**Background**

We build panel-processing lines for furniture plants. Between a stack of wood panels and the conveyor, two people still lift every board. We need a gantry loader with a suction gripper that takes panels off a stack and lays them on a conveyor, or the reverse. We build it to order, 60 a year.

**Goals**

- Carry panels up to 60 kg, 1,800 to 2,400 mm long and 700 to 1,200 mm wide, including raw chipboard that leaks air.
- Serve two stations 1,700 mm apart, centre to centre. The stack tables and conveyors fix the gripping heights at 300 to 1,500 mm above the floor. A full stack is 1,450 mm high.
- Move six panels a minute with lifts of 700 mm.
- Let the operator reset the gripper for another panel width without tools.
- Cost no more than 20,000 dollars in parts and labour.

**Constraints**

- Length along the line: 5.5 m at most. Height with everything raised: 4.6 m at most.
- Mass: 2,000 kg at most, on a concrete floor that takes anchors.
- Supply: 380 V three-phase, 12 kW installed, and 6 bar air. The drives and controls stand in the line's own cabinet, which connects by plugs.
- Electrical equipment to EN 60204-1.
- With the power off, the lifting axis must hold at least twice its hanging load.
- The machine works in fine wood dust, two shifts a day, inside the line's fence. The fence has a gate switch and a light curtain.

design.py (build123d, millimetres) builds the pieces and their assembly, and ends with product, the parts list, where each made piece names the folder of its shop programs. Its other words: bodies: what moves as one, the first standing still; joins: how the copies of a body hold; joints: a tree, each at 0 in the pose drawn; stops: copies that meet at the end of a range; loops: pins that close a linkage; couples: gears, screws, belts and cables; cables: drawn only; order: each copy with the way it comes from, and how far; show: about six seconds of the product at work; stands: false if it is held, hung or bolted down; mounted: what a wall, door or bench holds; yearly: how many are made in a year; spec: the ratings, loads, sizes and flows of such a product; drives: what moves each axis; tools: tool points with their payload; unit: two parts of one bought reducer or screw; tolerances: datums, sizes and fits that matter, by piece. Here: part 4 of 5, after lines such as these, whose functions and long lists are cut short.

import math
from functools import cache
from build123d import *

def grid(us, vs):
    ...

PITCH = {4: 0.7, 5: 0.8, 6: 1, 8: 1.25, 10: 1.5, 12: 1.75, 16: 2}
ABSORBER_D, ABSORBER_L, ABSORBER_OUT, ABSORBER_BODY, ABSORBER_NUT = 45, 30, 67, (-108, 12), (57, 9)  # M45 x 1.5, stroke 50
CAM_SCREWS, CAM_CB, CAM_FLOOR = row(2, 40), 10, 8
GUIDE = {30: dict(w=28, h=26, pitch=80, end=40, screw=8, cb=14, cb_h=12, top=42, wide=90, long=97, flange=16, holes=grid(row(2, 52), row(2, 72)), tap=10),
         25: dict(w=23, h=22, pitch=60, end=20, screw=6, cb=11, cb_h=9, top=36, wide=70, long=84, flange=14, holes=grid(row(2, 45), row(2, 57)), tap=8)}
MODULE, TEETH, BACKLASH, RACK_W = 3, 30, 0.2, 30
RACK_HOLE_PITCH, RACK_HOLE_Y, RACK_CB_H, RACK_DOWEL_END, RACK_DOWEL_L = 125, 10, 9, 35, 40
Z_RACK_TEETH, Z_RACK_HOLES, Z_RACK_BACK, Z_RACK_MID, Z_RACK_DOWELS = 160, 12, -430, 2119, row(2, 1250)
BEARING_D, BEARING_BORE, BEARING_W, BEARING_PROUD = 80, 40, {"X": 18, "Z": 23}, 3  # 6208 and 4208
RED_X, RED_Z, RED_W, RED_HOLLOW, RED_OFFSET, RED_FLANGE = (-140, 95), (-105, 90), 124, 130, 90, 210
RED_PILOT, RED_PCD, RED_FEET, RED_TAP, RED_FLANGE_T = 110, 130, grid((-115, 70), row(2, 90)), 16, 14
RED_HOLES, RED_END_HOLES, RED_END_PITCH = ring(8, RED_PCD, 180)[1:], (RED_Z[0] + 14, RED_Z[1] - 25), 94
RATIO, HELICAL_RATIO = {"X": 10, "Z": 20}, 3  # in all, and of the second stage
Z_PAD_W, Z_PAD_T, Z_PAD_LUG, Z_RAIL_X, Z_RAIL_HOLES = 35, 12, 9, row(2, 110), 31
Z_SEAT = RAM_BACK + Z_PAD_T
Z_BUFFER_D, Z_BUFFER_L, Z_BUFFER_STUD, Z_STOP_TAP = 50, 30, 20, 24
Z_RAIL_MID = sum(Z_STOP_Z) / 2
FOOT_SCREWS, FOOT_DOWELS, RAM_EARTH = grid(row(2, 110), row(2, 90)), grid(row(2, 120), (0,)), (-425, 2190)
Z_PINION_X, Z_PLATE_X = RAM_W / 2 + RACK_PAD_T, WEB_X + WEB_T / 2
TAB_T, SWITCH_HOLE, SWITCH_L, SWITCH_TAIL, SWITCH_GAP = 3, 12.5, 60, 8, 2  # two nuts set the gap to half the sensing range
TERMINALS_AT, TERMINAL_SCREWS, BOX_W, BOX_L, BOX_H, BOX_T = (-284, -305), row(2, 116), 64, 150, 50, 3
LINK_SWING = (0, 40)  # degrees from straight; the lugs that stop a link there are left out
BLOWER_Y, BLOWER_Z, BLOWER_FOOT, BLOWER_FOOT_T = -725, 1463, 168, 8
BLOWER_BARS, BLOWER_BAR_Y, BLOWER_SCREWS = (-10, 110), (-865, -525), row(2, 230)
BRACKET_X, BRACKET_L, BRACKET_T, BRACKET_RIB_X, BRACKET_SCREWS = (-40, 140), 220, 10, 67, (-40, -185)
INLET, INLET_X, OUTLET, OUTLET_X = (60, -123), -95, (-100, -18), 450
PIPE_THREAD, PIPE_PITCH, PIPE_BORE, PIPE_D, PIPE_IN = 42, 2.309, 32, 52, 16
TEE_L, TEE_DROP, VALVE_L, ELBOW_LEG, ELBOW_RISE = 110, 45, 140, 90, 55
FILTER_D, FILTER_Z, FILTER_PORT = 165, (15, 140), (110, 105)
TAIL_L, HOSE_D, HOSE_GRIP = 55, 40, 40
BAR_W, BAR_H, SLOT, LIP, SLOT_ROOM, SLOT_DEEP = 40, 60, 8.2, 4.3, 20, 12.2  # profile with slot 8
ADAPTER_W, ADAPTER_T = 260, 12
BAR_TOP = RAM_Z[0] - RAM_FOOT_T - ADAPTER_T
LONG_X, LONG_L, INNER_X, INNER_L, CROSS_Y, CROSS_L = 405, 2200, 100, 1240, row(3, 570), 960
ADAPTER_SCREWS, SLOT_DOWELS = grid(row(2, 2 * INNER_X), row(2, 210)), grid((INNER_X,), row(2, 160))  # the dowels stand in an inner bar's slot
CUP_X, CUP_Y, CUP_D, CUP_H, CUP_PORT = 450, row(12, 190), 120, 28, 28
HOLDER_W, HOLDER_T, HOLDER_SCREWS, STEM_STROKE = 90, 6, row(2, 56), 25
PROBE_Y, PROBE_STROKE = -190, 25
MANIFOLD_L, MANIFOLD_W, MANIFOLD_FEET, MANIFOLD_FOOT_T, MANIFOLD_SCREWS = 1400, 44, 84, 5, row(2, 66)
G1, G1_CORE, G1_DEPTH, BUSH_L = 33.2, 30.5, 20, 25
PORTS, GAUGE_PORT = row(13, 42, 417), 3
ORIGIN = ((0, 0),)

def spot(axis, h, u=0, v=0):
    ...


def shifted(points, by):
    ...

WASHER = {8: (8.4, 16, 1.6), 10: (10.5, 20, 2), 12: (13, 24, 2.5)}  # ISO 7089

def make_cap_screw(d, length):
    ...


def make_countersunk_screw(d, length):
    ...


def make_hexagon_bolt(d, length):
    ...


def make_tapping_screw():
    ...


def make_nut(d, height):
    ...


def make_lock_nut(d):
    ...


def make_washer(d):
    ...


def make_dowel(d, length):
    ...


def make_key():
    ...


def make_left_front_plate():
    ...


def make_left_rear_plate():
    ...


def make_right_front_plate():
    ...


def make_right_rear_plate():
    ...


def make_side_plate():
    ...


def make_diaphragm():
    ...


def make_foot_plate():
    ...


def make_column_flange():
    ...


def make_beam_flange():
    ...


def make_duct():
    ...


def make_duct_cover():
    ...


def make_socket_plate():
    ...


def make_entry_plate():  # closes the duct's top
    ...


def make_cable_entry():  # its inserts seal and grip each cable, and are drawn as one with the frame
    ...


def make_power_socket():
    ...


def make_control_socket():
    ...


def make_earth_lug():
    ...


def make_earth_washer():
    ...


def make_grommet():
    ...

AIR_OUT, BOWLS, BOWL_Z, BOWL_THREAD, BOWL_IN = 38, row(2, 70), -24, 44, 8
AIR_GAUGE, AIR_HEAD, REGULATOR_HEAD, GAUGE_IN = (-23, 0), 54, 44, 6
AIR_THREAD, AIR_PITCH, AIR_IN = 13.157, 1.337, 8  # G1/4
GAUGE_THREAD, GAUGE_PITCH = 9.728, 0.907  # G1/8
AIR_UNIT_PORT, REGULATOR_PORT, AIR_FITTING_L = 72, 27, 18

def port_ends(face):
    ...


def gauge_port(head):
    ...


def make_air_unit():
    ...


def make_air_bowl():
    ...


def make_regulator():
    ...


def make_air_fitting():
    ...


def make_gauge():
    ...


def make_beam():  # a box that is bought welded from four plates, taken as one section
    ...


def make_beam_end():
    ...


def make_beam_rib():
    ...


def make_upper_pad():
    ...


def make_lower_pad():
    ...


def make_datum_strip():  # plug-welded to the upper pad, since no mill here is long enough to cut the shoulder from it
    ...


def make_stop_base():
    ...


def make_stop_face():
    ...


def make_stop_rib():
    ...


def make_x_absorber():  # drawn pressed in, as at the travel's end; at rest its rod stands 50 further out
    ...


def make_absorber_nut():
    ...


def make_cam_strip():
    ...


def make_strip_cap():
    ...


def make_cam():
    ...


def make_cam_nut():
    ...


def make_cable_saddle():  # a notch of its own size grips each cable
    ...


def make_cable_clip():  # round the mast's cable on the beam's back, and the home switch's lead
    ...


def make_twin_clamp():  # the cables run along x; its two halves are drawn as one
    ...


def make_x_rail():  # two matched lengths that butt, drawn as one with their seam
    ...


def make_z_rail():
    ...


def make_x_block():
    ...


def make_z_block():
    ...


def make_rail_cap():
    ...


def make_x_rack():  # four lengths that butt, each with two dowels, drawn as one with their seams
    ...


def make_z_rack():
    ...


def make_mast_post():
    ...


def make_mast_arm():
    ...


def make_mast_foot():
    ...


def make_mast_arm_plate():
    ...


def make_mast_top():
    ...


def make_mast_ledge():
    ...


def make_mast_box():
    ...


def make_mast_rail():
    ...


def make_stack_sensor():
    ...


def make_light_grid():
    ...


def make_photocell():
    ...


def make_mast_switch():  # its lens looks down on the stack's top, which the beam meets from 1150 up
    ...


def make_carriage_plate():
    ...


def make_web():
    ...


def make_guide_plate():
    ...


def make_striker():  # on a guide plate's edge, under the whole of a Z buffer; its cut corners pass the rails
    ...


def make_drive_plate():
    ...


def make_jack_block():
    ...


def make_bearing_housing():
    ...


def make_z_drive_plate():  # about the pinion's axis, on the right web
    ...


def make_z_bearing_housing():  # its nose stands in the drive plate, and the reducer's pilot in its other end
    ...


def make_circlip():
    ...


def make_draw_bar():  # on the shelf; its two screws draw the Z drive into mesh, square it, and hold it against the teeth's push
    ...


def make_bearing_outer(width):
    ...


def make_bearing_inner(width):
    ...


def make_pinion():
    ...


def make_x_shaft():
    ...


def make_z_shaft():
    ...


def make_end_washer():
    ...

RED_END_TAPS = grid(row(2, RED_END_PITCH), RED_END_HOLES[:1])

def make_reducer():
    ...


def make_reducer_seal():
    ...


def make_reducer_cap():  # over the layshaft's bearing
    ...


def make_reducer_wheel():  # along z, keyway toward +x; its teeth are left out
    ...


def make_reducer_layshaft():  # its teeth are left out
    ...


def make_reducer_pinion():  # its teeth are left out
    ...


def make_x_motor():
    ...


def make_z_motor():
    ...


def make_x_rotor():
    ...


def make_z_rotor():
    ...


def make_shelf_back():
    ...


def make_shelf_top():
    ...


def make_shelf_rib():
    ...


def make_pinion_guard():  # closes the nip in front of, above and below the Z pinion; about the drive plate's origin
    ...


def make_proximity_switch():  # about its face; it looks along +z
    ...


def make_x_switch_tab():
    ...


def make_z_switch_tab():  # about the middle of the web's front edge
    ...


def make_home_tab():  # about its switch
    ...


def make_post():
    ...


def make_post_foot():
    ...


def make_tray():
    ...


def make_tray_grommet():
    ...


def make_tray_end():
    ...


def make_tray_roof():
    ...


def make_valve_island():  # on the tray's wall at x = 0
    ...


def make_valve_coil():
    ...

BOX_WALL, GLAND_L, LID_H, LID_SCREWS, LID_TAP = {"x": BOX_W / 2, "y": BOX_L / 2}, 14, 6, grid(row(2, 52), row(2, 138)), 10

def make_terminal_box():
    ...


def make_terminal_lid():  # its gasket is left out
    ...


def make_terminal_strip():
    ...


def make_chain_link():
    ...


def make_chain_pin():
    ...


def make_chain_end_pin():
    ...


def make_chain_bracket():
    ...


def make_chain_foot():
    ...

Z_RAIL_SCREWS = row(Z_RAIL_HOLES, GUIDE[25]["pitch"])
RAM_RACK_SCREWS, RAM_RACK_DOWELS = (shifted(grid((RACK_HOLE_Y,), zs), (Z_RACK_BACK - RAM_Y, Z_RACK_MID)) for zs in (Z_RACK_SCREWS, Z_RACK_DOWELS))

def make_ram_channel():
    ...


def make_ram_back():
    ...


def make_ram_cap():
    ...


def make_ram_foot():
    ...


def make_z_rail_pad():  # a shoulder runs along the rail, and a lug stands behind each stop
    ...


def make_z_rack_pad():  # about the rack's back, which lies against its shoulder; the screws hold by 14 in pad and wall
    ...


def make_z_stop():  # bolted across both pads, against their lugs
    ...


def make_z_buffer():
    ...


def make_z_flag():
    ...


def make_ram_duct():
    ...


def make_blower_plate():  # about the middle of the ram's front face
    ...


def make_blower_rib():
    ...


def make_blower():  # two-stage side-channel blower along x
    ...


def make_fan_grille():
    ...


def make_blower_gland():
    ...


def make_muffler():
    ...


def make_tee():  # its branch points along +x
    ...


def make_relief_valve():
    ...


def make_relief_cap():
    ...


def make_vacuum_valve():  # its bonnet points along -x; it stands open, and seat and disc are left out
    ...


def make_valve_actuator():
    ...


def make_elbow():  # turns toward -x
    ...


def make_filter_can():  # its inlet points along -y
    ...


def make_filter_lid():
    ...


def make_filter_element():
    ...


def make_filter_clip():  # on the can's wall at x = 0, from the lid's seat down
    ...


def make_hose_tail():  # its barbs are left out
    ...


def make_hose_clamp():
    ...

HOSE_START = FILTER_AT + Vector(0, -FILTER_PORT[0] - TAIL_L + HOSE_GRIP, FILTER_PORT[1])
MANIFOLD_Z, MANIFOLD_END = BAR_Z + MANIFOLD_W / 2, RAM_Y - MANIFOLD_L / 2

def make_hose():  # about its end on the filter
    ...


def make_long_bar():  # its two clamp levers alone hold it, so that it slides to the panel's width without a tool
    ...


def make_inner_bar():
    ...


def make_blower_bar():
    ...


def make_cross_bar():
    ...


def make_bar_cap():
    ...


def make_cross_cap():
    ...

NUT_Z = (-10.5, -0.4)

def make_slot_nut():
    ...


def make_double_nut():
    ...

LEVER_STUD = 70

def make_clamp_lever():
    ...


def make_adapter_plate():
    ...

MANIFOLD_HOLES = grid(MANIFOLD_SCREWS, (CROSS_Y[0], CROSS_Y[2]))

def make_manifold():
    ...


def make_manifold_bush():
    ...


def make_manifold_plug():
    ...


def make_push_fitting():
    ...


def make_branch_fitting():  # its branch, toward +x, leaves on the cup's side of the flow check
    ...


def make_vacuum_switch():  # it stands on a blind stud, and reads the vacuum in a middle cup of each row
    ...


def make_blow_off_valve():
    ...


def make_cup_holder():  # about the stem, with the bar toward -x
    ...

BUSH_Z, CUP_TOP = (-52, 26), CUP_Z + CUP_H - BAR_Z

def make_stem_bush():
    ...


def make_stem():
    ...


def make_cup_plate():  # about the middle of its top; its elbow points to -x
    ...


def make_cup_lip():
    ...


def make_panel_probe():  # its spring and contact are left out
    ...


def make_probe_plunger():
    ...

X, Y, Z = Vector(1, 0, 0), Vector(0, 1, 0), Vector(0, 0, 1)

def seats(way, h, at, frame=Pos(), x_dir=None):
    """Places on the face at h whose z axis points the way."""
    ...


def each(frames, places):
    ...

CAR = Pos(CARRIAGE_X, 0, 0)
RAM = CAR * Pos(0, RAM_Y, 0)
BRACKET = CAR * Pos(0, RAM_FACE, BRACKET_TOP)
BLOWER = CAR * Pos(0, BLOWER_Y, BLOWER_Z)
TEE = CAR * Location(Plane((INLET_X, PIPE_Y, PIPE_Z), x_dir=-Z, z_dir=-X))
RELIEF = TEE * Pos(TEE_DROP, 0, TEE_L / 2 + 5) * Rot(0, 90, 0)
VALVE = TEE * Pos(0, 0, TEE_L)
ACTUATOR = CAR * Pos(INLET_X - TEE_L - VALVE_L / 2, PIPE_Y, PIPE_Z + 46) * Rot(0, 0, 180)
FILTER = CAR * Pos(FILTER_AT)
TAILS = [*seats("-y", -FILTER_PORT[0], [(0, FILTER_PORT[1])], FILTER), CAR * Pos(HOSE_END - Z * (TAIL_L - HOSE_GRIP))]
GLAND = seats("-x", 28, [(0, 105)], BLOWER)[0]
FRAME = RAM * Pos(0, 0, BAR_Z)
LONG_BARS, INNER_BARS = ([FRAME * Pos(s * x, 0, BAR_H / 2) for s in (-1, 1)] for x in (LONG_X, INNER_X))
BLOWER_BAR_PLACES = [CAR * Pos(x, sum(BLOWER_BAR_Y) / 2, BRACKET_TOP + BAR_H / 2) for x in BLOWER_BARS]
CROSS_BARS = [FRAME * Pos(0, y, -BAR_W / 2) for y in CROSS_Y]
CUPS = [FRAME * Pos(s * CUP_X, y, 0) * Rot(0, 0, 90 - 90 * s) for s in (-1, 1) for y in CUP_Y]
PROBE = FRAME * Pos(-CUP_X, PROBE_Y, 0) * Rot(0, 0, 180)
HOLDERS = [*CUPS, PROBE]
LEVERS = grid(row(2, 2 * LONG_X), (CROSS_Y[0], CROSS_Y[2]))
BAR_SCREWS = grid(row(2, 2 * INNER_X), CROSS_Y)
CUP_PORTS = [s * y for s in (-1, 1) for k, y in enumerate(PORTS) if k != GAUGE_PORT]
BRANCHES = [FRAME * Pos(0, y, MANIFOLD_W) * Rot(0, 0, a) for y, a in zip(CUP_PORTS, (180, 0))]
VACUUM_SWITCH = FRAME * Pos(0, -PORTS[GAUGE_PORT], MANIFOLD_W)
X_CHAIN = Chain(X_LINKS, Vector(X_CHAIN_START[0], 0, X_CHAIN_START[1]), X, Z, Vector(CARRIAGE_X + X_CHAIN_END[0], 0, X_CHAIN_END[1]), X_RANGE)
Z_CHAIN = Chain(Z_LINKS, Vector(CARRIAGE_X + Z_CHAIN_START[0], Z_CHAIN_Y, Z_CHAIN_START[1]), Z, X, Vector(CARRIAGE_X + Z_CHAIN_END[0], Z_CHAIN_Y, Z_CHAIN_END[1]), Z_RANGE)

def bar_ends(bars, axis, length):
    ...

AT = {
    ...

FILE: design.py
    "Z rail": seats("+y", Z_SEAT, grid(Z_RAIL_X, (Z_RAIL_MID,)), CAR, Z),
    "Z rail screw": seats("+y", Z_SEAT + GUIDE[25]["h"] - GUIDE[25]["cb_h"], shifted(grid(Z_RAIL_X, Z_RAIL_SCREWS), (0, Z_RAIL_MID)), CAR),
    "Z rack": seats("+x", Z_PINION_X, [(Z_RACK_BACK, Z_RACK_MID)], CAR, -Z),
    "Z rack screw": seats("+x", Z_PINION_X + RACK_W - RACK_CB_H, RAM_RACK_SCREWS, RAM),

    "Z rack dowel": seats("-x", Z_PINION_X + RACK_W, RAM_RACK_DOWELS, RAM),
    "Blower plate": [BRACKET],
    "Blower rib": [BRACKET * Pos(BRACKET_RIB_X, 0, -BRACKET_T)],
    "Blower bar": BLOWER_BAR_PLACES,
    "Blower bar nut": seats("-z", 0, grid(BLOWER_BARS, BRACKET_SCREWS), BRACKET, Y) + seats("+z", -BLOWER_FOOT, grid(BLOWER_BARS, BLOWER_SCREWS), BLOWER, Y),
    "Blower bar cap": each(BLOWER_BAR_PLACES, seats("-y", (BLOWER_BAR_Y[0] - BLOWER_BAR_Y[1]) / 2, ORIGIN)),
    "Blower bar screw": seats("-z", -BRACKET_T, grid(BLOWER_BARS, BRACKET_SCREWS), BRACKET),
    "Blower": [BLOWER],
    "Fan grille": [BLOWER * Pos(-208, 0, 0)],
    "Blower gland": [GLAND],
    "Blower screw": seats("+z", BLOWER_FOOT_T - BLOWER_FOOT, grid(BLOWER_BARS, BLOWER_SCREWS), BLOWER),
    "Muffler": seats("+x", OUTLET_X, [OUTLET], BLOWER),
    "Tee": [TEE], "Relief valve": [RELIEF], "Relief cap": [RELIEF], "Vacuum valve": [VALVE], "Valve actuator": [ACTUATOR],
    "Elbow": [VALVE * Pos(0, 0, VALVE_L), *seats("-y", MANIFOLD_END - BUSH_L, [(0, MANIFOLD_Z)], CAR, -Z)],
    "Filter can": [FILTER],
    "Filter element": [FILTER * Pos(0, 0, FILTER_Z[0] + 2)],
    "Filter lid": [FILTER * Pos(0, 0, FILTER_Z[1])],
    "Filter clip": [FILTER * Rot(0, 0, a) * Pos(FILTER_D / 2, 0, FILTER_Z[1]) for a in (-15, 105, 225)],
    "Hose tail": TAILS,
    "Hose": [CAR * Pos(HOSE_START)],
    "Hose clamp": each(TAILS, [Pos(0, 0, TAIL_L - HOSE_GRIP / 2)]),
    # suction frame
    "Adapter plate": [RAM * Pos(0, 0, BAR_TOP)],
    "Adapter dowel": seats("+z", BAR_TOP, FOOT_DOWELS, RAM) + seats("-z", BAR_TOP + ADAPTER_T, SLOT_DOWELS, RAM),
    "Ram foot screw": seats("-z", BAR_TOP, FOOT_SCREWS, RAM),
    "Adapter screw": seats("+z", BAR_TOP + ADAPTER_T, ADAPTER_SCREWS, RAM),
    "Adapter nut": seats("+z", BAR_TOP, ADAPTER_SCREWS, RAM, Y),
    "Long bar": LONG_BARS, "Inner bar": INNER_BARS, "Cross bar": CROSS_BARS,
    "Bar cap": bar_ends(LONG_BARS, "y", LONG_L) + bar_ends(INNER_BARS, "y", INNER_L),
    "Cross cap": bar_ends(CROSS_BARS, "x", CROSS_L),
    "Cross nut": seats("+z", 0, LEVERS + MANIFOLD_HOLES, FRAME),
    "Inner nut": seats("-z", 0, BAR_SCREWS, FRAME, Y),
    "Bar washer": seats("-z", -BAR_W, BAR_SCREWS, FRAME) + seats("+z", BAR_H, LEVERS, FRAME),
    "Bar screw": seats("-z", -BAR_W - WASHER[8][2], BAR_SCREWS, FRAME),
    "Clamp lever": seats("+z", BAR_H + WASHER[8][2], LEVERS, FRAME, -Y),
    "Manifold": [RAM * Pos(0, 0, MANIFOLD_Z)],
    "Manifold screw": seats("+z", MANIFOLD_FOOT_T, MANIFOLD_HOLES, FRAME),
    "Manifold bush": seats("-y", -MANIFOLD_L / 2, [(0, MANIFOLD_Z)], RAM),
    "Manifold plug": seats("+y", MANIFOLD_L / 2, [(0, MANIFOLD_Z)], RAM),
    "Push fitting": seats("+z", MANIFOLD_W, grid((0,), CUP_PORTS[len(BRANCHES):]), FRAME),
    "Branch fitting": BRANCHES,
    "Vacuum switch": [VACUUM_SWITCH],
    "Blow-off valve": seats("+z", MANIFOLD_W, [(0, PORTS[GAUGE_PORT])], FRAME),
    "Cup holder": HOLDERS,
    "Holder nut": each(HOLDERS, seats("-z", 0, [(LONG_X - CUP_X, 0)], x_dir=Y)),
    "Holder screw": each(HOLDERS, seats("-z", -HOLDER_T, grid((LONG_X - CUP_X,), HOLDER_SCREWS))),
    "Stem bush": CUPS, "Stem": CUPS, "Stem nut": HOLDERS,
    "Cup plate": each(CUPS, [Pos(0, 0, CUP_TOP)]), "Cup lip": each(CUPS, [Pos(0, 0, CUP_TOP)]),
    "Panel probe": [PROBE], "Probe plunger": [PROBE],
}

# ISO 4762 cap screws: thread and length
CAP_SCREWS = {
    "X rail screw": (8, 25), "X rack screw": (8, 35), "Strip screw": (6, 16), "Cam screw": (5, 16), "Saddle screw": (6, 12), "Clip screw": (5, 10),
    "Duct screw": (6, 10), "Socket screw": (4, 10), "Air screw": (6, 12), "Mast foot screw": (10, 20), "Mast arm screw": (8, 16), "Mast box screw": (5, 12),
    "Mast rail screw": (5, 16), "Slider screw": (6, 16), "Ledge screw": (8, 20), "Mast switch screw": (5, 10), "Chain foot screw": (6, 12),
    "X block screw": (10, 20), "Web screw": (10, 35), "Guide screw": (10, 35), "Z block screw": (8, 25), "Drive screw": (10, 30), "Jack block screw": (8, 40),
    "Earth screw": (5, 8), "Housing screw": (8, 20), "Reducer screw": (10, 30), "End screw": (10, 25), "Motor screw": (8, 35), "Shelf screw": (10, 30),
    "Reducer foot screw": (10, 30), "Tab screw": (6, 12), "Guard screw": (6, 12), "Post screw": (10, 25), "Island screw": (5, 35), "Terminal screw": (4, 20),
    "Z rail screw": (6, 25), "Z stop screw": (12, 90), "Z rack screw": (8, 35), "Blower bar screw": (8, 20), "Blower screw": (8, 18), "Ram foot screw": (10, 25), "Adapter screw": (8, 22),
    "Bar screw": (8, 50), "Manifold screw": (8, 16), "Holder screw": (6, 16), "Entry screw": (5, 25), "Striker screw": (6, 16), "Z plate screw": (12, 35), "Z housing screw": (10, 65),
    "Draw bar screw": (8, 30), "Draw screw": (10, 35), "Lid screw": (4, 12), "Twin clamp screw": (5, 25), "Lead clip screw": (5, 10),
}

if __name__ == "__main__":
    assembly = Compound(children=[
        *[place * make_foot_plate() for place in AT["Foot plate"]],  # Foot plate
        *[place * make_side_plate() for place in AT["Side plate"]],  # Side plate
        AT["Left front plate"][0] * make_left_front_plate(),  # Left front plate-1
        AT["Left rear plate"][0] * make_left_rear_plate(),  # Left rear plate-1
        AT["Right front plate"][0] * make_right_front_plate(),  # Right front plate-1
        AT["Right rear plate"][0] * make_right_rear_plate(),  # Right rear plate-1
        *[place * make_diaphragm() for place in AT["Diaphragm"]],  # Diaphragm
        *[place * make_column_flange() for place in AT["Column flange"]],  # Column flange
        *[place * make_beam_flange() for place in AT["Beam flange"]],  # Beam flange
        *[place * make_dowel(10, 30) for place in AT["Flange dowel"]],  # Flange dowel
        *[place * make_hexagon_bolt(16, 40) for place in AT["Flange bolt"]],  # Flange bolt
        AT["Beam"][0] * make_beam(),  # Beam-1
        *[place * make_beam_end() for place in AT["Beam end"]],  # Beam end
        *[place * make_beam_rib() for place in AT["Beam rib"]],  # Beam rib
        AT["Upper pad"][0] * make_upper_pad(),  # Upper pad-1
        AT["Lower pad"][0] * make_lower_pad(),  # Lower pad-1
        AT["Datum strip"][0] * make_datum_strip(),  # Datum strip-1
        *[place * make_x_rail() for place in AT["X rail"]],  # X rail
        *[place * make_cap_screw(*CAP_SCREWS["X rail screw"]) for place in AT["X rail screw"]],  # X rail screw
        *[place * make_rail_cap() for place in AT["Rail cap"]],  # Rail cap
        AT["X rack"][0] * make_x_rack(),  # X rack-1
        *[place * make_cap_screw(*CAP_SCREWS["X rack screw"]) for place in AT["X rack screw"]],  # X rack screw
        *[place * make_dowel(8, RACK_DOWEL_L) for place in AT["X rack dowel"]],  # X rack dowel
        *[place * make_stop_base() for place in AT["Stop base"]],  # Stop base
        *[place * make_stop_face() for place in AT["Stop face"]],  # Stop face
        *[place * make_stop_rib() for place in AT["Stop rib"]],  # Stop rib
        *[place * make_washer(12) for place in AT["Stop washer"]],  # Stop washer
        *[place * make_hexagon_bolt(12, 30) for place in AT["Stop screw"]],  # Stop screw
        *[place * make_x_absorber() for place in AT["X absorber"]],  # X absorber
        *[place * make_absorber_nut() for place in AT["Absorber nut"]],  # Absorber nut
        *[place * make_cam_strip() for place in AT["Cam strip"]],  # Cam strip
        *[place * make_cap_screw(*CAP_SCREWS["Strip screw"]) for place in AT["Strip screw"]],  # Strip screw
        *[place * make_strip_cap() for place in AT["Strip cap"]],  # Strip cap
        *[place * make_cam() for place in AT["Cam"]],  # Cam
        *[place * make_cam_nut() for place in AT["Cam nut"]],  # Cam nut
        *[place * make_cap_screw(*CAP_SCREWS["Cam screw"]) for place in AT["Cam screw"]],  # Cam screw
        *[place * make_cable_saddle() for place in AT["Cable saddle"]],  # Cable saddle
        *[place * make_cap_screw(*CAP_SCREWS["Saddle screw"]) for place in AT["Saddle screw"]],  # Saddle screw
        *[place * make_cable_clip() for place in AT["Cable clip"]],  # Cable clip
        *[place * make_cap_screw(*CAP_SCREWS["Clip screw"]) for place in AT["Clip screw"]],  # Clip screw
        AT["Duct"][0] * make_duct(),  # Duct-1
        AT["Duct cover"][0] * make_duct_cover(),  # Duct cover-1
        *[place * make_cap_screw(*CAP_SCREWS["Duct screw"]) for place in AT["Duct screw"]],  # Duct screw
        *[place * make_tapping_screw() for place in AT["Cover screw"]],  # Cover screw
        AT["Socket plate"][0] * make_socket_plate(),  # Socket plate-1
        AT["Entry plate"][0] * make_entry_plate(),  # Entry plate-1
        AT["Cable entry"][0] * make_cable_entry(),  # Cable entry-1
        *[place * make_cap_screw(*CAP_SCREWS["Entry screw"]) for place in AT["Entry screw"]],  # Entry screw
        AT["Power socket"][0] * make_power_socket(),  # Power socket-1
        AT["Control socket"][0] * make_control_socket(),  # Control socket-1
        *[place * make_cap_screw(*CAP_SCREWS["Socket screw"]) for place in AT["Socket screw"]],  # Socket screw
        AT["Grommet"][0] * make_grommet(),  # Grommet-1
        AT["Air unit"][0] * make_air_unit(),  # Air unit-1
        AT["Regulator"][0] * make_regulator(),  # Regulator-1
        *[place * make_air_fitting() for place in AT["Air fitting"]],  # Air fitting
        *[place * make_air_bowl() for place in AT["Air bowl"]],  # Air bowl
        *[place * make_gauge() for place in AT["Gauge"]],  # Gauge
        *[place * make_cap_screw(*CAP_SCREWS["Air screw"]) for place in AT["Air screw"]],  # Air screw
        AT["Mast post"][0] * make_mast_post(),  # Mast post-1
        AT["Mast foot"][0] * make_mast_foot(),  # Mast foot-1
        AT["Mast arm"][0] * make_mast_arm(),  # Mast arm-1
        AT["Mast arm plate"][0] * make_mast_arm_plate(),  # Mast arm plate-1
        AT["Mast top"][0] * make_mast_top(),  # Mast top-1
        AT["Mast ledge"][0] * make_mast_ledge(),  # Mast ledge-1
        *[place * make_cap_screw(*CAP_SCREWS["Mast foot screw"]) for place in AT["Mast foot screw"]],  # Mast foot screw
        *[place * make_cap_screw(*CAP_SCREWS["Mast arm screw"]) for place in AT["Mast arm screw"]],  # Mast arm screw
        AT["Mast box"][0] * make_mast_box(),  # Mast box-1
        *[place * make_cap_screw(*CAP_SCREWS["Mast box screw"]) for place in AT["Mast box screw"]],  # Mast box screw
        AT["Mast rail"][0] * make_mast_rail(),  # Mast rail-1
        *[place * make_cap_screw(*CAP_SCREWS["Mast rail screw"]) for place in AT["Mast rail screw"]],  # Mast rail screw
        AT["Stack sensor"][0] * make_stack_sensor(),  # Stack sensor-1
        AT["Slider screw"][0] * make_cap_screw(*CAP_SCREWS["Slider screw"]),  # Slider screw-1
        AT["Light grid"][0] * make_light_grid(),  # Light grid-1
        AT["Photocell"][0] * make_photocell(),  # Photocell-1
        *[place * make_cap_screw(*CAP_SCREWS["Ledge screw"]) for place in AT["Ledge screw"]],  # Ledge screw
        AT["Mast switch"][0] * make_mast_switch(),  # Mast switch-1
        *[place * make_cap_screw(*CAP_SCREWS["Mast switch screw"]) for place in AT["Mast switch screw"]],  # Mast switch screw
        AT["Chain foot"][0] * make_chain_foot(),  # Chain foot-1
        *[place * make_cap_screw(*CAP_SCREWS["Chain foot screw"]) for place in AT["Chain foot screw"]],  # Chain foot screw
        *[place * make_x_block() for place in AT["X block"]],  # X block
        AT["Carriage plate"][0] * make_carriage_plate(),  # Carriage plate-1
        *[place * make_cap_screw(*CAP_SCREWS["X block screw"]) for place in AT["X block screw"]],  # X block screw
        *[place * make_web() for place in AT["Web"]],  # Web
        *[place * make_dowel(8, 28) for place in AT["Web dowel"]],  # Web dowel
        *[place * make_dowel(8, 28) for place in AT["Guide dowel"]],  # Guide dowel
        *[place * make_cap_screw(*CAP_SCREWS["Web screw"]) for place in AT["Web screw"]],  # Web screw
        *[place * make_guide_plate() for place in AT["Guide plate"]],  # Guide plate
        *[place * make_cap_screw(*CAP_SCREWS["Guide screw"]) for place in AT["Guide screw"]],  # Guide screw
        *[place * make_striker() for place in AT["Striker"]],  # Striker
        *[place * make_cap_screw(*CAP_SCREWS["Striker screw"]) for place in AT["Striker screw"]],  # Striker screw
        *[place * make_z_block() for place in AT["Z block"]],  # Z block
        *[place * make_cap_screw(*CAP_SCREWS["Z block screw"]) for place in AT["Z block screw"]],  # Z block screw
        AT["Drive plate"][0] * make_drive_plate(),  # Drive plate-1
        *[place * make_washer(10) for place in AT["Drive washer"]],  # Drive washer
        *[place * make_cap_screw(*CAP_SCREWS["Drive screw"]) for place in AT["Drive screw"]],  # Drive screw
        AT["Jack block"][0] * make_jack_block(),  # Jack block-1
        *[place * make_cap_screw(*CAP_SCREWS["Jack block screw"]) for place in AT["Jack block screw"]],  # Jack block screw
        AT["Jack screw"][0] * make_hexagon_bolt(8, 45),  # Jack screw-1
        AT["Jack nut"][0] * make_nut(8, 6.8),  # Jack nut-1
        AT["Bearing housing"][0] * make_bearing_housing(),  # Bearing housing-1
        *[place * make_cap_screw(*CAP_SCREWS["Housing screw"]) for place in AT["Housing screw"]],  # Housing screw
        *[place * make_cap_screw(*CAP_SCREWS["Reducer screw"]) for place in AT["Reducer screw"]],  # Reducer screw
        AT["Bearing outer ring"][0] * make_bearing_outer(BEARING_W["X"]),  # Bearing outer ring-1
        AT["Bearing inner ring"][0] * make_bearing_inner(BEARING_W["X"]),  # Bearing inner ring-1
        AT["Z drive plate"][0] * make_z_drive_plate(),  # Z drive plate-1
        *[place * make_washer(12) for place in AT["Z plate washer"]],  # Z plate washer
        *[place * make_cap_screw(*CAP_SCREWS["Z plate screw"]) for place in AT["Z plate screw"]],  # Z plate screw
        AT["Z bearing housing"][0] * make_z_bearing_housing(),  # Z bearing housing-1
        AT["Circlip"][0] * make_circlip(),  # Circlip-1
        *[place * make_cap_screw(*CAP_SCREWS["Z housing screw"]) for place in AT["Z housing screw"]],  # Z housing screw
        AT["Z bearing outer ring"][0] * make_bearing_outer(BEARING_W["Z"]),  # Z bearing outer ring-1
        AT["Z bearing inner ring"][0] * make_bearing_inner(BEARING_W["Z"]),  # Z bearing inner ring-1
        AT["X shaft"][0] * make_x_shaft(),  # X shaft-1
        AT["Z shaft"][0] * make_z_shaft(),  # Z shaft-1
        *[place * make_pinion() for place in AT["Pinion"]],  # Pinion
        *[place * make_key() for place in AT["Key"]],  # Key
        *[place * make_end_washer() for place in AT["End washer"]],  # End washer
        *[place * make_cap_screw(*CAP_SCREWS["End screw"]) for place in AT["End screw"]],  # End screw
        AT["X reducer"][0] * make_reducer(),  # X reducer-1
        AT["Z reducer"][0] * make_reducer(),  # Z reducer-1
        *[place * make_reducer_seal() for place in AT["X reducer seal"]],  # X reducer seal
        *[place * make_reducer_seal() for place in AT["Z reducer seal"]],  # Z reducer seal
        *[place * make_reducer_cap() for place in AT["X reducer cap"]],  # X reducer cap
        *[place * make_reducer_cap() for place in AT["Z reducer cap"]],  # Z reducer cap
        AT["X reducer wheel"][0] * make_reducer_wheel(),  # X reducer wheel-1
        AT["Z reducer wheel"][0] * make_reducer_wheel(),  # Z reducer wheel-1
        AT["X reducer layshaft"][0] * make_reducer_layshaft(),  # X reducer layshaft-1
        AT["Z reducer layshaft"][0] * make_reducer_layshaft(),  # Z reducer layshaft-1
        AT["X reducer pinion"][0] * make_reducer_pinion(),  # X reducer pinion-1
        AT["Z reducer pinion"][0] * make_reducer_pinion(),  # Z reducer pinion-1
        AT["X motor"][0] * make_x_motor(),  # X motor-1
        AT["X rotor"][0] * make_x_rotor(),  # X rotor-1
        AT["Z motor"][0] * make_z_motor(),  # Z motor-1
        AT["Z rotor"][0] * make_z_rotor(),  # Z rotor-1
        *[place * make_cap_screw(*CAP_SCREWS["Motor screw"]) for place in AT["Motor screw"]],  # Motor screw
        *[place * make_nut(8, 6.8) for place in AT["Motor nut"]],  # Motor nut
        AT["Shelf back"][0] * make_shelf_back(),  # Shelf back-1
        AT["Shelf top"][0] * make_shelf_top(),  # Shelf top-1
        *[place * make_shelf_rib() for place in AT["Shelf rib"]],  # Shelf rib
        *[place * make_cap_screw(*CAP_SCREWS["Shelf screw"]) for place in AT["Shelf screw"]],  # Shelf screw
        *[place * make_washer(10) for place in AT["Reducer foot washer"]],  # Reducer foot washer
        *[place * make_cap_screw(*CAP_SCREWS["Reducer foot screw"]) for place in AT["Reducer foot screw"]],  # Reducer foot screw
        AT["Draw bar"][0] * make_draw_bar(),  # Draw bar-1
        *[place * make_cap_screw(*CAP_SCREWS["Draw bar screw"]) for place in AT["Draw bar screw"]],  # Draw bar screw
        *[place * make_cap_screw(*CAP_SCREWS["Draw screw"]) for place in AT["Draw screw"]],  # Draw screw
        AT["Pinion guard"][0] * make_pinion_guard(),  # Pinion guard-1
        *[place * make_cap_screw(*CAP_SCREWS["Guard screw"]) for place in AT["Guard screw"]],  # Guard screw
        AT["X switch tab"][0] * make_x_switch_tab(),  # X switch tab-1
        AT["Z switch tab"][0] * make_z_switch_tab(),  # Z switch tab-1
        AT["Home tab"][0] * make_home_tab(),  # Home tab-1
        *[place * make_cap_screw(*CAP_SCREWS["Tab screw"]) for place in AT["Tab screw"]],  # Tab screw
        *[place * make_proximity_switch() for place in AT["Proximity switch"]],  # Proximity switch
        *[place * make_nut(12, 6) for place in AT["Switch nut"]],  # Switch nut
        AT["Post"][0] * make_post(),  # Post-1
        AT["Tray"][0] * make_tray(),  # Tray-1
        AT["Post foot"][0] * make_post_foot(),  # Post foot-1
        *[place * make_cap_screw(*CAP_SCREWS["Post screw"]) for place in AT["Post screw"]],  # Post screw
        AT["Tray end"][0] * make_tray_end(),  # Tray end-1
        AT["Tray roof"][0] * make_tray_roof(),  # Tray roof-1
        AT["Valve island"][0] * make_valve_island(),  # Valve island-1
        *[place * make_valve_coil() for place in AT["Valve coil"]],  # Valve coil
        *[place * make_cap_screw(*CAP_SCREWS["Island screw"]) for place in AT["Island screw"]],  # Island screw
        *[place * make_lock_nut(5) for place in AT["Island nut"]],  # Island nut
        AT["Terminal box"][0] * make_terminal_box(),  # Terminal box-1
        AT["Terminal lid"][0] * make_terminal_lid(),  # Terminal lid-1
        *[place * make_cap_screw(*CAP_SCREWS["Lid screw"]) for place in AT["Lid screw"]],  # Lid screw
        AT["Terminal strip"][0] * make_terminal_strip(),  # Terminal strip-1
        *[place * make_cap_screw(*CAP_SCREWS["Terminal screw"]) for place in AT["Terminal screw"]],  # Terminal screw
        *[place * make_lock_nut(4) for place in AT["Terminal nut"]],  # Terminal nut
        AT["Tray grommet"][0] * make_tray_grommet(),  # Tray grommet-1
        *[place * make_twin_clamp() for place in AT["Twin clamp"]],  # Twin clamp
        *[place * make_cap_screw(*CAP_SCREWS["Twin clamp screw"]) for place in AT["Twin clamp screw"]],  # Twin clamp screw
        *[place * make_cable_clip() for place in AT["Lead clip"]],  # Lead clip
        *[place * make_cap_screw(*CAP_SCREWS["Lead clip screw"]) for place in AT["Lead clip screw"]],  # Lead clip screw
        *[place * make_chain_link() for place in AT["X chain link"]],  # X chain link
        *[place * make_chain_pin() for place in AT["X chain pin"]],  # X chain pin
        *[place * make_chain_end_pin() for place in AT["X chain end pin"]],  # X chain end pin
        *[place * make_chain_link() for place in AT["Z chain link"]],  # Z chain link
        *[place * make_chain_pin() for place in AT["Z chain pin"]],  # Z chain pin
        *[place * make_chain_end_pin() for place in AT["Z chain end pin"]],  # Z chain end pin
        AT["X chain bracket"][0] * make_chain_bracket(),  # X chain bracket-1
        *[place * make_chain_bracket() for place in AT["Z chain bracket"]],  # Z chain bracket
        *[place * make_countersunk_screw(6, 20) for place in AT["Chain screw"]],  # Chain screw
        *[place * make_lock_nut(6) for place in AT["Chain nut"]],  # Chain nut
        *[place * make_earth_lug() for place in AT["Earth lug"]],  # Earth lug
        *[place * make_earth_washer() for place in AT["Earth washer"]],  # Earth washer
        *[place * make_cap_screw(*CAP_SCREWS["Earth screw"]) for place in AT["Earth screw"]],  # Earth screw
        AT["Ram channel"][0] * make_ram_channel(),  # Ram channel-1
        AT["Ram back"][0] * make_ram_back(),  # Ram back-1
        AT["Ram cap"][0] * make_ram_cap(),  # Ram cap-1
        AT["Ram foot"][0] * make_ram_foot(),  # Ram foot-1
        AT["Ram duct"][0] * make_ram_duct(),  # Ram duct-1
        *[place * make_z_rail_pad() for place in AT["Z rail pad"]],  # Z rail pad
        AT["Z rack pad"][0] * make_z_rack_pad(),  # Z rack pad-1
        *[place * make_z_stop() for place in AT["Z stop"]],  # Z stop
        *[place * make_cap_screw(*CAP_SCREWS["Z stop screw"]) for place in AT["Z stop screw"]],  # Z stop screw
        *[place * make_z_buffer() for place in AT["Z buffer"]],  # Z buffer
        *[place * make_z_flag() for place in AT["Z flag"]],  # Z flag
        *[place * make_z_rail() for place in AT["Z rail"]],  # Z rail
        *[place * make_cap_screw(*CAP_SCREWS["Z rail screw"]) for place in AT["Z rail screw"]],  # Z rail screw
        AT["Z rack"][0] * make_z_rack(),  # Z rack-1
        *[place * make_cap_screw(*CAP_SCREWS["Z rack screw"]) for place in AT["Z rack screw"]],  # Z rack screw
        *[place * make_dowel(8, RACK_DOWEL_L) for place in AT["Z rack dowel"]],  # Z rack dowel
        AT["Blower plate"][0] * make_blower_plate(),  # Blower plate-1
        AT["Blower rib"][0] * make_blower_rib(),  # Blower rib-1
        *[place * make_blower_bar() for place in AT["Blower bar"]],  # Blower bar
        *[place * make_slot_nut() for place in AT["Blower bar nut"]],  # Blower bar nut
        *[place * make_bar_cap() for place in AT["Blower bar cap"]],  # Blower bar cap
        *[place * make_cap_screw(*CAP_SCREWS["Blower bar screw"]) for place in AT["Blower bar screw"]],  # Blower bar screw
        AT["Blower"][0] * make_blower(),  # Blower-1
        AT["Fan grille"][0] * make_fan_grille(),  # Fan grille-1
        AT["Blower gland"][0] * make_blower_gland(),  # Blower gland-1
        *[place * make_cap_screw(*CAP_SCREWS["Blower screw"]) for place in AT["Blower screw"]],  # Blower screw
        AT["Muffler"][0] * make_muffler(),  # Muffler-1
        AT["Tee"][0] * make_tee(),  # Tee-1
        AT["Relief valve"][0] * make_relief_valve(),  # Relief valve-1
        AT["Relief cap"][0] * make_relief_cap(),  # Relief cap-1
        AT["Vacuum valve"][0] * make_vacuum_valve(),  # Vacuum valve-1
        AT["Valve actuator"][0] * make_valve_actuator(),  # Valve actuator-1
        *[place * make_elbow() for place in AT["Elbow"]],  # Elbow
        AT["Filter can"][0] * make_filter_can(),  # Filter can-1
        AT["Filter element"][0] * make_filter_element(),  # Filter element-1
        AT["Filter lid"][0] * make_filter_lid(),  # Filter lid-1
        *[place * make_filter_clip() for place in AT["Filter clip"]],  # Filter clip
        *[place * make_hose_tail() for place in AT["Hose tail"]],  # Hose tail
        AT["Hose"][0] * make_hose(),  # Hose-1
        *[place * make_hose_clamp() for place in AT["Hose clamp"]],  # Hose clamp
        AT["Adapter plate"][0] * make_adapter_plate(),  # Adapter plate-1
        *[place * make_dowel(8, 20) for place in AT["Adapter dowel"]],  # Adapter dowel
        *[place * make_cap_screw(*CAP_SCREWS["Ram foot screw"]) for place in AT["Ram foot screw"]],  # Ram foot screw
        *[place * make_cap_screw(*CAP_SCREWS["Adapter screw"]) for place in AT["Adapter screw"]],  # Adapter screw
        *[place * make_slot_nut() for place in AT["Adapter nut"]],  # Adapter nut
        *[place * make_long_bar() for place in AT["Long bar"]],  # Long bar
        *[place * make_inner_bar() for place in AT["Inner bar"]],  # Inner bar
        *[place * make_cross_bar() for place in AT["Cross bar"]],  # Cross bar
        *[place * make_bar_cap() for place in AT["Bar cap"]],  # Bar cap
        *[place * make_cross_cap() for place in AT["Cross cap"]],  # Cross cap
        *[place * make_slot_nut() for place in AT["Cross nut"]],  # Cross nut
        *[place * make_slot_nut() for place in AT["Inner nut"]],  # Inner nut
        *[place * make_washer(8) for place in AT["Bar washer"]],  # Bar washer
        *[place * make_cap_screw(*CAP_SCREWS["Bar screw"]) for place in AT["Bar screw"]],  # Bar screw
        *[place * make_clamp_lever() for place in AT["Clamp lever"]],  # Clamp lever
        AT["Manifold"][0] * make_manifold(),  # Manifold-1
        *[place * make_cap_screw(*CAP_SCREWS["Manifold screw"]) for place in AT["Manifold screw"]],  # Manifold screw
        AT["Manifold bush"][0] * make_manifold_bush(),  # Manifold bush-1
        AT["Manifold plug"][0] * make_manifold_plug(),  # Manifold plug-1
        *[place * make_push_fitting() for place in AT["Push fitting"]],  # Push fitting
        *[place * make_branch_fitting() for place in AT["Branch fitting"]],  # Branch fitting
        AT["Vacuum switch"][0] * make_vacuum_switch(),  # Vacuum switch-1
        AT["Blow-off valve"][0] * make_blow_off_valve(),  # Blow-off valve-1
        *[place * make_cup_holder() for place in AT["Cup holder"]],  # Cup holder
        *[place * make_double_nut() for place in AT["Holder nut"]],  # Holder nut
        *[place * make_cap_screw(*CAP_SCREWS["Holder screw"]) for place in AT["Holder screw"]],  # Holder screw
        *[place * make_stem_bush() for place in AT["Stem bush"]],  # Stem bush
        *[place * make_stem() for place in AT["Stem"]],  # Stem
        *[place * make_nut(16, 8) for place in AT["Stem nut"]],  # Stem nut
        *[place * make_cup_plate() for place in AT["Cup plate"]],  # Cup plate
        *[place * make_cup_lip() for place in AT["Cup lip"]],  # Cup lip
        AT["Panel probe"][0] * make_panel_probe(),  # Panel probe-1
        AT["Probe plunger"][0] * make_probe_plunger(),  # Probe plunger-1
    ])


# ---------------------------------------------------------------- the product

def copies(*names):
    return [f"{name}-{k + 1}" for name in names for k in range(len(AT[name]))]


def some(name, *numbers):
    return [f"{name}-{k}" for k in numbers]


def half(name, which):
    """The first (0) or second (1) half of a piece's copies."""
    count = len(AT[name]) // 2
    return copies(name)[which * count:(which + 1) * count]


WHITE, BLUE, OLIVE, BLACK, GREY = "#f1f1ef paint", "#0a68b8 paint", "#55513a paint", "#1c1c1e paint", "#b9b8ae paint"
STEEL, SHEET, PROFILE = "mild steel S235", "steel DC01", "aluminium 6063-T6"

MADE = {
    (STEEL, WHITE): ["Foot plate", "Side plate", "Left front plate", "Left rear plate", "Right front plate", "Right rear plate", "Diaphragm", "Column flange", "Beam flange",
                     "Beam", "Beam end", "Beam rib", "Upper pad", "Lower pad", "Datum strip", "Mast post", "Mast foot", "Mast arm", "Mast arm plate", "Mast top", "Mast ledge",
                     "Post", "Post foot", "Tray", "Tray end", "Tray roof", "Socket plate", "Entry plate"],
    (SHEET, WHITE): ["Duct", "Duct cover"],
    (STEEL, BLUE): ["Stop base", "Stop face", "Stop rib", "Ram channel", "Ram back", "Ram cap", "Ram foot", "Ram duct", "Z rail pad", "Z rack pad", "Z flag", "Blower plate", "Blower rib"],
    (STEEL, "zinc steel"): ["Carriage plate", "Web", "Guide plate", "Striker", "Drive plate", "Z drive plate", "Shelf back", "Shelf top", "Shelf rib",
                            "X switch tab", "Z switch tab", "Home tab", "End washer"],
    (STEEL, "blackened steel"): ["Jack block", "Draw bar", "Cam", "Cup holder", "Z stop", "Pinion guard"],
    ("steel C45", "blackened steel"): ["Z bearing housing"],
    ("alloy steel 42CrMo4", "blackened steel"): ["X shaft", "Z shaft", "Pinion"],
    ("aluminium 6061-T6", "aluminium"): ["Bearing housing", "Adapter plate"],
    (PROFILE, "aluminium"): ["Cam strip", "Long bar", "Inner bar", "Cross bar", "Blower bar", "Manifold"],
}


def threads(male, d, axis, ends, at=ORIGIN, pitch=None):
    return [{"male": male, "d": d, "pitch": pitch or PITCH[d], "from": list(spot(axis, ends[0], u, v)), "to": list(spot(axis, ends[1], u, v))} for u, v in at]


def pipe_socket(axis, face, way, at=ORIGIN):
    return threads(False, PIPE_THREAD, axis, (face, face + way * (PIPE_IN + 2)), at, PIPE_PITCH)


def air_ports(face):
    return [thread for ends in port_ends(face) for thread in threads(False, AIR_THREAD, "x", ends, [(-AIR_OUT, 0)], AIR_PITCH)]


def bought(name, material, finish, grams, tapped=()):
    return {"bought": name, "material": material, "finish": finish, "grams": grams, **({"threads": tapped} if tapped else {})}


def block_threads(size):
    guide = GUIDE[size]
    return threads(False, guide["tap"], "z", (guide["top"], guide["top"] - guide["flange"]), guide["holes"])


def drive_pieces(axis, motor, motor_grams, rotor_grams):
    reducer = f"two-stage helical-hypoid reducer size 90, {RATIO[axis]}:1, bore 35, flange for a 130 servo"
    tapped = (threads(False, 10, "y", (RED_W / 2, RED_W / 2 - RED_TAP), RED_HOLES) + threads(False, 10, "z", (RED_Z[0], RED_Z[0] + 18), RED_FEET)
              + threads(False, 10, "x", (RED_X[0], RED_X[0] + RED_TAP), RED_END_TAPS))
    chain = f"{axis} cable chain 45 x 80, pitch 80, radius 120"
    return {
        f"{axis} reducer": bought(reducer, "aluminium A380", GREY, 7500, tapped),
        f"{axis} reducer seal": bought(reducer, "rubber NBR", "#3a2f28 rubber", 30),
        f"{axis} reducer cap": bought(reducer, "rubber NBR", "black rubber", 12),
        f"{axis} reducer wheel": bought(reducer, "case-hardening steel 16MnCr5", "steel", 3500),
        f"{axis} reducer layshaft": bought(reducer, "case-hardening steel 16MnCr5", "steel", 950),
        f"{axis} reducer pinion": bought(reducer, "case-hardening steel 16MnCr5", "steel", 1150),
        f"{axis} motor": bought(motor, "aluminium 6063-T6", BLACK, motor_grams),
        f"{axis} rotor": bought(motor, "steel C45", "steel", rotor_grams),
        f"{axis} chain link": bought(chain, "PA6-GF30", "#262628 plastic", 115),
        f"{axis} chain pin": bought(chain, "acetal (POM)", "#f0cf3c plastic", 1.7),
        f"{axis} chain end pin": bought(chain, "acetal (POM)", "#f0cf3c plastic", 2),
        f"{axis} chain bracket": bought(chain, SHEET, BLACK, 350),
    }


SPIGOT = threads(True, PIPE_THREAD, "z", (0, -PIPE_IN), pitch=PIPE_PITCH)
PORT = threads(True, 10, "z", (0, -6), pitch=1)
G1_SPIGOT = threads(True, G1, "z", (0, -PIPE_IN), pitch=PIPE_PITCH)
SLOT_NUT = bought("slot nut 8, M8", "steel", "zinc steel", 14, threads(False, 8, "z", NUT_Z))
BAR_CAP = bought("profile end cap 40 x 60", "PA6", "black plastic", 12)
FRL = "filter-regulator with lubricator G1/4, 6 bar"
BLOWER_NAME, FILTER_NAME = "two-stage side-channel blower 380 V 2.2 kW", "vacuum filter G1 1/4 with clip lid"
ISLAND_NAME, RELIEF_NAME, VALVE_NAME = "two 5/2 solenoid valves 24 V 3 W on a manifold", "vacuum relief valve G1 1/4", "air-piloted seat valve G1 1/4, normally closed"
STEM_NAME, CUP_NAME = "level compensator M16 x 1.5, stroke 25, spring inside", "flat suction cup 120 with side port"
PROBE_NAME, BOX_NAME = f"plunger limit switch M16, 24 V, stroke {PROBE_STROKE}", "terminal box 64 x 150, IP65, with five cable glands"
P_CLIP = bought("P-clip for an 8 mm cable", "PA6", "black plastic", 2)

BOUGHT = {
    **{name: {"bought": f"ISO4762 M{d}x{length}"} for name, (d, length) in CAP_SCREWS.items()},

    "Flange bolt": {"bought": "ISO4017 M16x40"}, "Jack screw": {"bought": "ISO4017 M8x45"}, "Flange dowel": {"bought": "ISO2338 10x30"}, "Web dowel": {"bought": "ISO2338 8x28"},
    "Guide dowel": {"bought": "ISO2338 8x28"}, "Adapter dowel": {"bought": "ISO2338 8x20"}, **{f"{axis} rack dowel": {"bought": f"ISO2338 8x{RACK_DOWEL_L}"} for axis in "XZ"},
    "Stop screw": {"bought": "ISO4017 M12x30"}, "Stop washer": {"bought": "ISO7089 M12"}, "Z plate washer": {"bought": "ISO7089 M12"},
    "Motor nut": {"bought": "ISO4032 M8"},
    "Cover screw": {"bought": "TAPPING 4.2x9.5"}, "Chain screw": {"bought": "ISO10642 M6x20"},
    "Chain nut": {"bought": "ISO7040 M6"}, "Island nut": {"bought": "ISO7040 M5"}, "Terminal nut": {"bought": "ISO10511 M4"},
    "Drive washer": {"bought": "ISO7089 M10"}, "Reducer foot washer": {"bought": "ISO7089 M10"}, "Bar washer": {"bought": "ISO7089 M8"},
    "Jack nut": {"bought": "ISO4032 M8"}, "Switch nut": {"bought": "ISO4035 M12x1"}, "Stem nut": {"bought": "ISO4035 M16x1.5"},
    "Key": bought("parallel key DIN 6885 A 10 x 8 x 56", "steel C45", "steel", 34),
    "Bearing outer ring": bought("ball bearing 6208-2RS", "bearing steel 100Cr6", "steel", 230),
    "Bearing inner ring": bought("ball bearing 6208-2RS", "bearing steel 100Cr6", "steel", 140),
    "Z bearing outer ring": bought("double-row ball bearing 4208-2RS", "bearing steel 100Cr6", "steel", 310),
    "Z bearing inner ring": bought("double-row ball bearing 4208-2RS", "bearing steel 100Cr6", "steel", 190),
    "Circlip": {**bought("internal circlip DIN 472 80 x 2.5", "spring steel", "blackened steel", 22), "flexible": True},
    "X rail": bought("profile rail size 30, 3600 long", "hardened steel", "steel", 16100),
    "Z rail": bought("profile rail size 25, 1840 long", "hardened steel", "steel", 5900),
    "X block": bought("flanged ball guide block size 30", "bearing steel 100Cr6", "steel", 1090, block_threads(30)),
    "Z block": bought("flanged ball guide block size 25", "bearing steel 100Cr6", "steel", 590, block_threads(25)),
    "Rail cap": bought("rail hole cap C8", "PA6", "#1f6b4a plastic", 0.6),
    "X rack": bought("hardened rack module 3, 30 x 30, matched set of 378 teeth", "steel C45", "steel", 22000),
    "Z rack": bought("hardened rack module 3, 30 x 30, 160 teeth", "steel C45", "steel", 9280),
    "X absorber": bought("hydraulic shock absorber M45 x 1.5, stroke 50, 680 J", "steel", "blackened steel", 1400, threads(True, ABSORBER_D, "z", ABSORBER_BODY[::-1], pitch=1.5)),
    "Absorber nut": bought("slotted lock nut M45 x 1.5", "steel", "blackened steel", 64, threads(False, ABSORBER_D, "z", (0, ABSORBER_NUT[1]), pitch=1.5)),
    "Z buffer": bought("buffer 50 x 30 with M10 stud", "polyurethane", "black rubber", 110, threads(True, 10, "z", (0, -Z_BUFFER_STUD))),
    "Strip cap": bought("profile end cap 20 x 40", "PA6", "black plastic", 4),
    "Cam nut": bought("slot bar 60 with two M5", "steel", "zinc steel", 30, threads(False, 5, "y", (2, 7), grid(CAM_SCREWS, (0,)))),
    "Cable saddle": bought("clamping saddle for eight cables", "PA6", "white plastic", 22),
    "Cable clip": P_CLIP, "Lead clip": P_CLIP,
    "Twin clamp": bought("twin cable clamp 14 and 8", "PA6", "black plastic", 10),
    "Cable entry": bought("split cable entry frame with nine strain-relief grommets, IP54", "PA6", "grey plastic", 110),
    "Tray grommet": bought("edge trim for 3 mm sheet, cut to length", "rubber EPDM", "black rubber", 12),
    "Power socket": bought("heavy-duty panel socket, 12 poles and earth, 380 V 25 A", "aluminium A380", GREY, 180),
    "Control socket": bought("heavy-duty panel socket, 42 poles, supply input 24 V 5 A", "aluminium A380", GREY, 180),
    "Earth lug": bought("earth ring terminal M5, 6 mm2", "copper", "nickel", 3),
    "Earth washer": bought("toothed lock washer DIN 6797 A 5.3", "spring steel", "zinc steel", 0.3),
    "Grommet": bought("grommet 20 for an 8 mm tube", "rubber EPDM", "black rubber", 3),
    "Air unit": bought(FRL, "zinc", BLACK, 700, threads(False, BOWL_THREAD, "z", (BOWL_Z, BOWL_Z + BOWL_IN + 2), grid(BOWLS, (-AIR_OUT,)), 1.5)
                       + threads(False, GAUGE_THREAD, "y", gauge_port(AIR_HEAD), [AIR_GAUGE], GAUGE_PITCH) + air_ports(AIR_UNIT_PORT)),
    "Air bowl": bought(FRL, "PC", "#b3a487 plastic", 60, threads(True, BOWL_THREAD, "z", (0, BOWL_IN), pitch=1.5)),
    "Regulator": bought("pressure regulator G1/4", "zinc", BLACK, 260, threads(False, GAUGE_THREAD, "y", gauge_port(REGULATOR_HEAD), pitch=GAUGE_PITCH) + air_ports(REGULATOR_PORT)),
    "Air fitting": bought("push-in fitting G1/4 for 8 mm tube", "brass", "nickel", 18, threads(True, AIR_THREAD, "z", (0, -AIR_IN), pitch=AIR_PITCH)),
    "Gauge": bought("pressure gauge 42, 10 bar, G1/8", "ABS", "white plastic", 40, threads(True, GAUGE_THREAD, "z", (0, -GAUGE_IN), pitch=GAUGE_PITCH)),
    "Mast box": bought("junction box 90 x 146 with flanges", "aluminium A380", "#12305e paint", 700),
    "Mast rail": bought("clamping rail 20, 1060 long", "aluminium 6063-T6", "#6c6c70 paint", 850),
    "Stack sensor": bought("stack-full diffuse photocell 24 V, range 2 m, on a clamping slider", "aluminium A380", BLACK, 220, threads(False, 6, "y", (-30, -17), [(0, -15)])),
    "Light grid": bought("bar of 16 diffuse photocells 24 V, range 2 m, without a receiver", "aluminium 6063-T6", "aluminium", 900, threads(False, 8, "z", (0, 14))),
    "Photocell": bought("bar of 6 diffuse photocells 24 V, range 2 m", "aluminium 6063-T6", "aluminium", 250, threads(False, 8, "z", (0, 14))),
    "Mast switch": bought("laser distance sensor 24 V, range 4 m", "PBT-GF30", "#3b4a63 plastic", 80),
    **drive_pieces("X", "servo motor 130 frame, 380 V 1.5 kW 3000 rpm 4.8 N m, absolute encoder", 5300, 2000),
    **drive_pieces("Z", "servo motor 130 frame, 380 V 3 kW 3000 rpm 9.5 N m, absolute encoder, 24 V brake 18 N m", 10200, 3300),
    "Chain foot": bought("X cable chain 45 x 80, pitch 80, radius 120", SHEET, BLACK, 480),
    "Proximity switch": bought("inductive proximity switch M12, 24 V, flush, sensing range 4", "brass C360", "nickel", 30, threads(True, 12, "z", (0, -SWITCH_L), pitch=1)),
    "Valve island": bought(ISLAND_NAME, "aluminium 6061-T6", "#d9d5cc paint", 650), "Valve coil": bought(ISLAND_NAME, "PA6-GF30", "#5a3550 plastic", 90),
    "Terminal strip": bought("16 two-tier spring terminals 2.5 mm2 on a rail", "PA6", "grey plastic", 220),
    "Terminal box": bought(BOX_NAME, "PC", "grey plastic", 150, threads(False, 4, "z", (BOX_H, BOX_H - LID_TAP), LID_SCREWS)), "Terminal lid": bought(BOX_NAME, "PC", "grey plastic", 45),
    "Blower": bought(BLOWER_NAME, "aluminium A380", OLIVE, 27000, pipe_socket("x", INLET_X, 1, [INLET]) + pipe_socket("x", OUTLET_X, -1, [OUTLET])),
    "Fan grille": bought(BLOWER_NAME, SHEET, "zinc steel", 150), "Blower gland": bought(BLOWER_NAME, "PA6", "#d5d8dc plastic", 15),
    "Muffler": bought("exhaust muffler G1 1/4", "brass", "brass", 550, SPIGOT),
    "Tee": bought("street tee G1 1/4", "cast iron", "zinc steel", 620, SPIGOT + pipe_socket("z", TEE_L, -1) + pipe_socket("x", TEE_DROP, -1, [(0, TEE_L / 2 + 5)])),
    "Relief valve": bought(RELIEF_NAME, "aluminium 6061-T6", "aluminium", 220, SPIGOT), "Relief cap": bought(RELIEF_NAME, "PA6", "black plastic", 60),
    "Vacuum valve": bought(VALVE_NAME, "brass", "brass", 1500, SPIGOT + pipe_socket("z", VALVE_L, -1)),
    "Valve actuator": bought(VALVE_NAME, "aluminium 6061-T6", "aluminium", 380),
    "Elbow": bought("long street elbow G1 1/4", "cast iron", "zinc steel", 560, SPIGOT + pipe_socket("x", -ELBOW_RISE, 1, [(0, ELBOW_LEG)])),
    "Filter can": bought(FILTER_NAME, SHEET, BLACK, 1100, SPIGOT + pipe_socket("y", -FILTER_PORT[0], 1, [(0, FILTER_PORT[1])])),
    "Filter lid": bought(FILTER_NAME, SHEET, BLACK, 260), "Filter element": bought(FILTER_NAME, "paper", "white paint", 150),
    "Filter clip": bought(FILTER_NAME, "stainless steel 304", "stainless steel", 15),
    "Hose tail": bought("hose tail G1 1/4 x 32", "stainless steel 304", "stainless steel", 210, SPIGOT),
    "Hose": bought("wire-reinforced suction hose 32 x 40", "TPU", "#e9dcd8 plastic", 620),
    "Hose clamp": bought("worm-drive hose clamp 32-50", "stainless steel 304", "stainless steel", 25),
    "Blower bar nut": SLOT_NUT, "Adapter nut": SLOT_NUT, "Cross nut": SLOT_NUT, "Inner nut": SLOT_NUT, "Bar cap": BAR_CAP, "Blower bar cap": BAR_CAP,
    "Holder nut": bought("slot bar 8, 76 long with two M6", "steel", "zinc steel", 55, threads(False, 6, "z", NUT_Z, grid(HOLDER_SCREWS, (0,)))),
    "Cross cap": bought("profile end cap 40 x 40", "PA6", "#33384a plastic", 8),
    "Clamp lever": bought("adjustable clamp lever with stud M8 x 70", "zinc", BLACK, 130, threads(True, 8, "z", (0, -LEVER_STUD))),
    "Manifold bush": bought("reducing bush G1 male, G1 1/4 female", "PA6-GF30", "black plastic", 45, G1_SPIGOT + pipe_socket("z", BUSH_L, -1)),
    "Manifold plug": bought("hexagon plug G1", "PA6-GF30", "black plastic", 25, G1_SPIGOT),
    "Push fitting": bought("push-in fitting M10 x 1 for 8 mm tube, with flow check", "brass", "nickel", 14, PORT),
    "Branch fitting": bought("push-in fitting M10 x 1 for 8 mm tube, with flow check and 4 mm branch", "brass", "nickel", 19, PORT),
    "Vacuum switch": bought("two-channel digital vacuum switch 24 V", "PBT-GF30", "black plastic", 140, PORT),
    "Blow-off valve": bought("air-piloted blow-off valve", "aluminium 6061-T6", "#77808f paint", 110, PORT),
    "Stem bush": bought(STEM_NAME, "brass", "#c9bfa6 paint", 85, threads(True, 16, "z", (-HOLDER_T, BUSH_Z[1]), pitch=1.5)),
    "Stem": bought(STEM_NAME, "steel", "#c9bfa6 paint", 105, threads(True, 10, "z", (CUP_TOP + 10, CUP_TOP))),
    "Cup plate": bought(CUP_NAME, "aluminium A380", "aluminium", 190, threads(False, 10, "z", (10, -2))),
    "Cup lip": bought(CUP_NAME, "silicone", "#e4e4e0 rubber", 45),
    "Panel probe": bought(PROBE_NAME, "PBT-GF30", "black plastic", 75, threads(True, 16, "z", (-HOLDER_T, 18), pitch=1.5)),
    "Probe plunger": bought(PROBE_NAME, "PBT-GF30", "black plastic", 15),
}

# ---- what moves as one

NAMES = list(AT)
TURNING = {
    "x pinion": ["X shaft-1", "Pinion-1", "X reducer wheel-1", "Bearing inner ring-1", *half("Key", 0), *half("End washer", 0), *half("End screw", 0)],
    "z pinion": ["Z shaft-1", "Pinion-2", "Z reducer wheel-1", "Z bearing inner ring-1", *half("Key", 1), *half("End washer", 1), *half("End screw", 1)],
    "x layshaft": ["X reducer layshaft-1"],
    "z layshaft": ["Z reducer layshaft-1"],
    "x rotor": ["X rotor-1", "X reducer pinion-1"],
    "z rotor": ["Z rotor-1", "Z reducer pinion-1"],
    "probe": ["Probe plunger-1"],
    **{f"cup {k}": [f"Stem-{k}", f"Cup plate-{k}", f"Cup lip-{k}"] for k in range(1, len(CUPS) + 1)},
}


def earth(*numbers):
    return [copy for name in ("Earth lug", "Earth washer", "Earth screw") for copy in some(name, *numbers)]


APART = {copy for body in TURNING.values() for copy in body}
BODIES = {
    "portal": [],
    "carriage": [c for c in copies(*NAMES[NAMES.index("X block"):NAMES.index("X chain link")]) if c not in APART] + ["X chain bracket-1", "Z chain bracket-1", *some("Chain screw", 1, 2, 3, 4),
                *some("Chain nut", 1, 2, 3, 4), *earth(4, 5)],
    "ram": [c for c in copies(*NAMES[NAMES.index("Ram channel"):]) if c not in APART] + ["Z chain bracket-2", *some("Chain screw", 5, 6), *some("Chain nut", 5, 6), *earth(6)],
    **TURNING,
}


def link_copies(axis, i):
    return [f"{axis} chain link-{i + 1}", *(some(f"{axis} chain pin", 2 * i - 1, 2 * i) if i else half(f"{axis} chain end pin", 0))]


def link_body(axis, i):
    """Links that never reach the bend lie still on the beam, or ride with the carriage or the ram."""
    if axis == "X":
        return "portal" if i < X_CHAIN.hinges[0] else f"x link {min(i, X_CHAIN.hinges[-1]) + 1}"
    return "carriage" if i == 0 else f"z link {i + 1}" if i < Z_CHAIN.hinges[-1] else "ram"


CHAINS = {"X": X_CHAIN, "Z": Z_CHAIN}
Z_HINGES = range(Z_CHAIN.hinges[-1], 1, -1)
for axis, chain in CHAINS.items():
    for i in range(chain.links):
        BODIES.setdefault(link_body(axis, i), []).extend(link_copies(axis, i))
    BODIES[link_body(axis, chain.links)].extend(half(f"{axis} chain end pin", 1))


def point(place, x=0, y=0, z=0):
    return [round(v, 3) for v in (place * Pos(x, y, z)).position]


def limp(chain, i):
    return {"limp": True, "range": [round(limit - chain.bends[i], 4) for limit in LINK_SWING]}
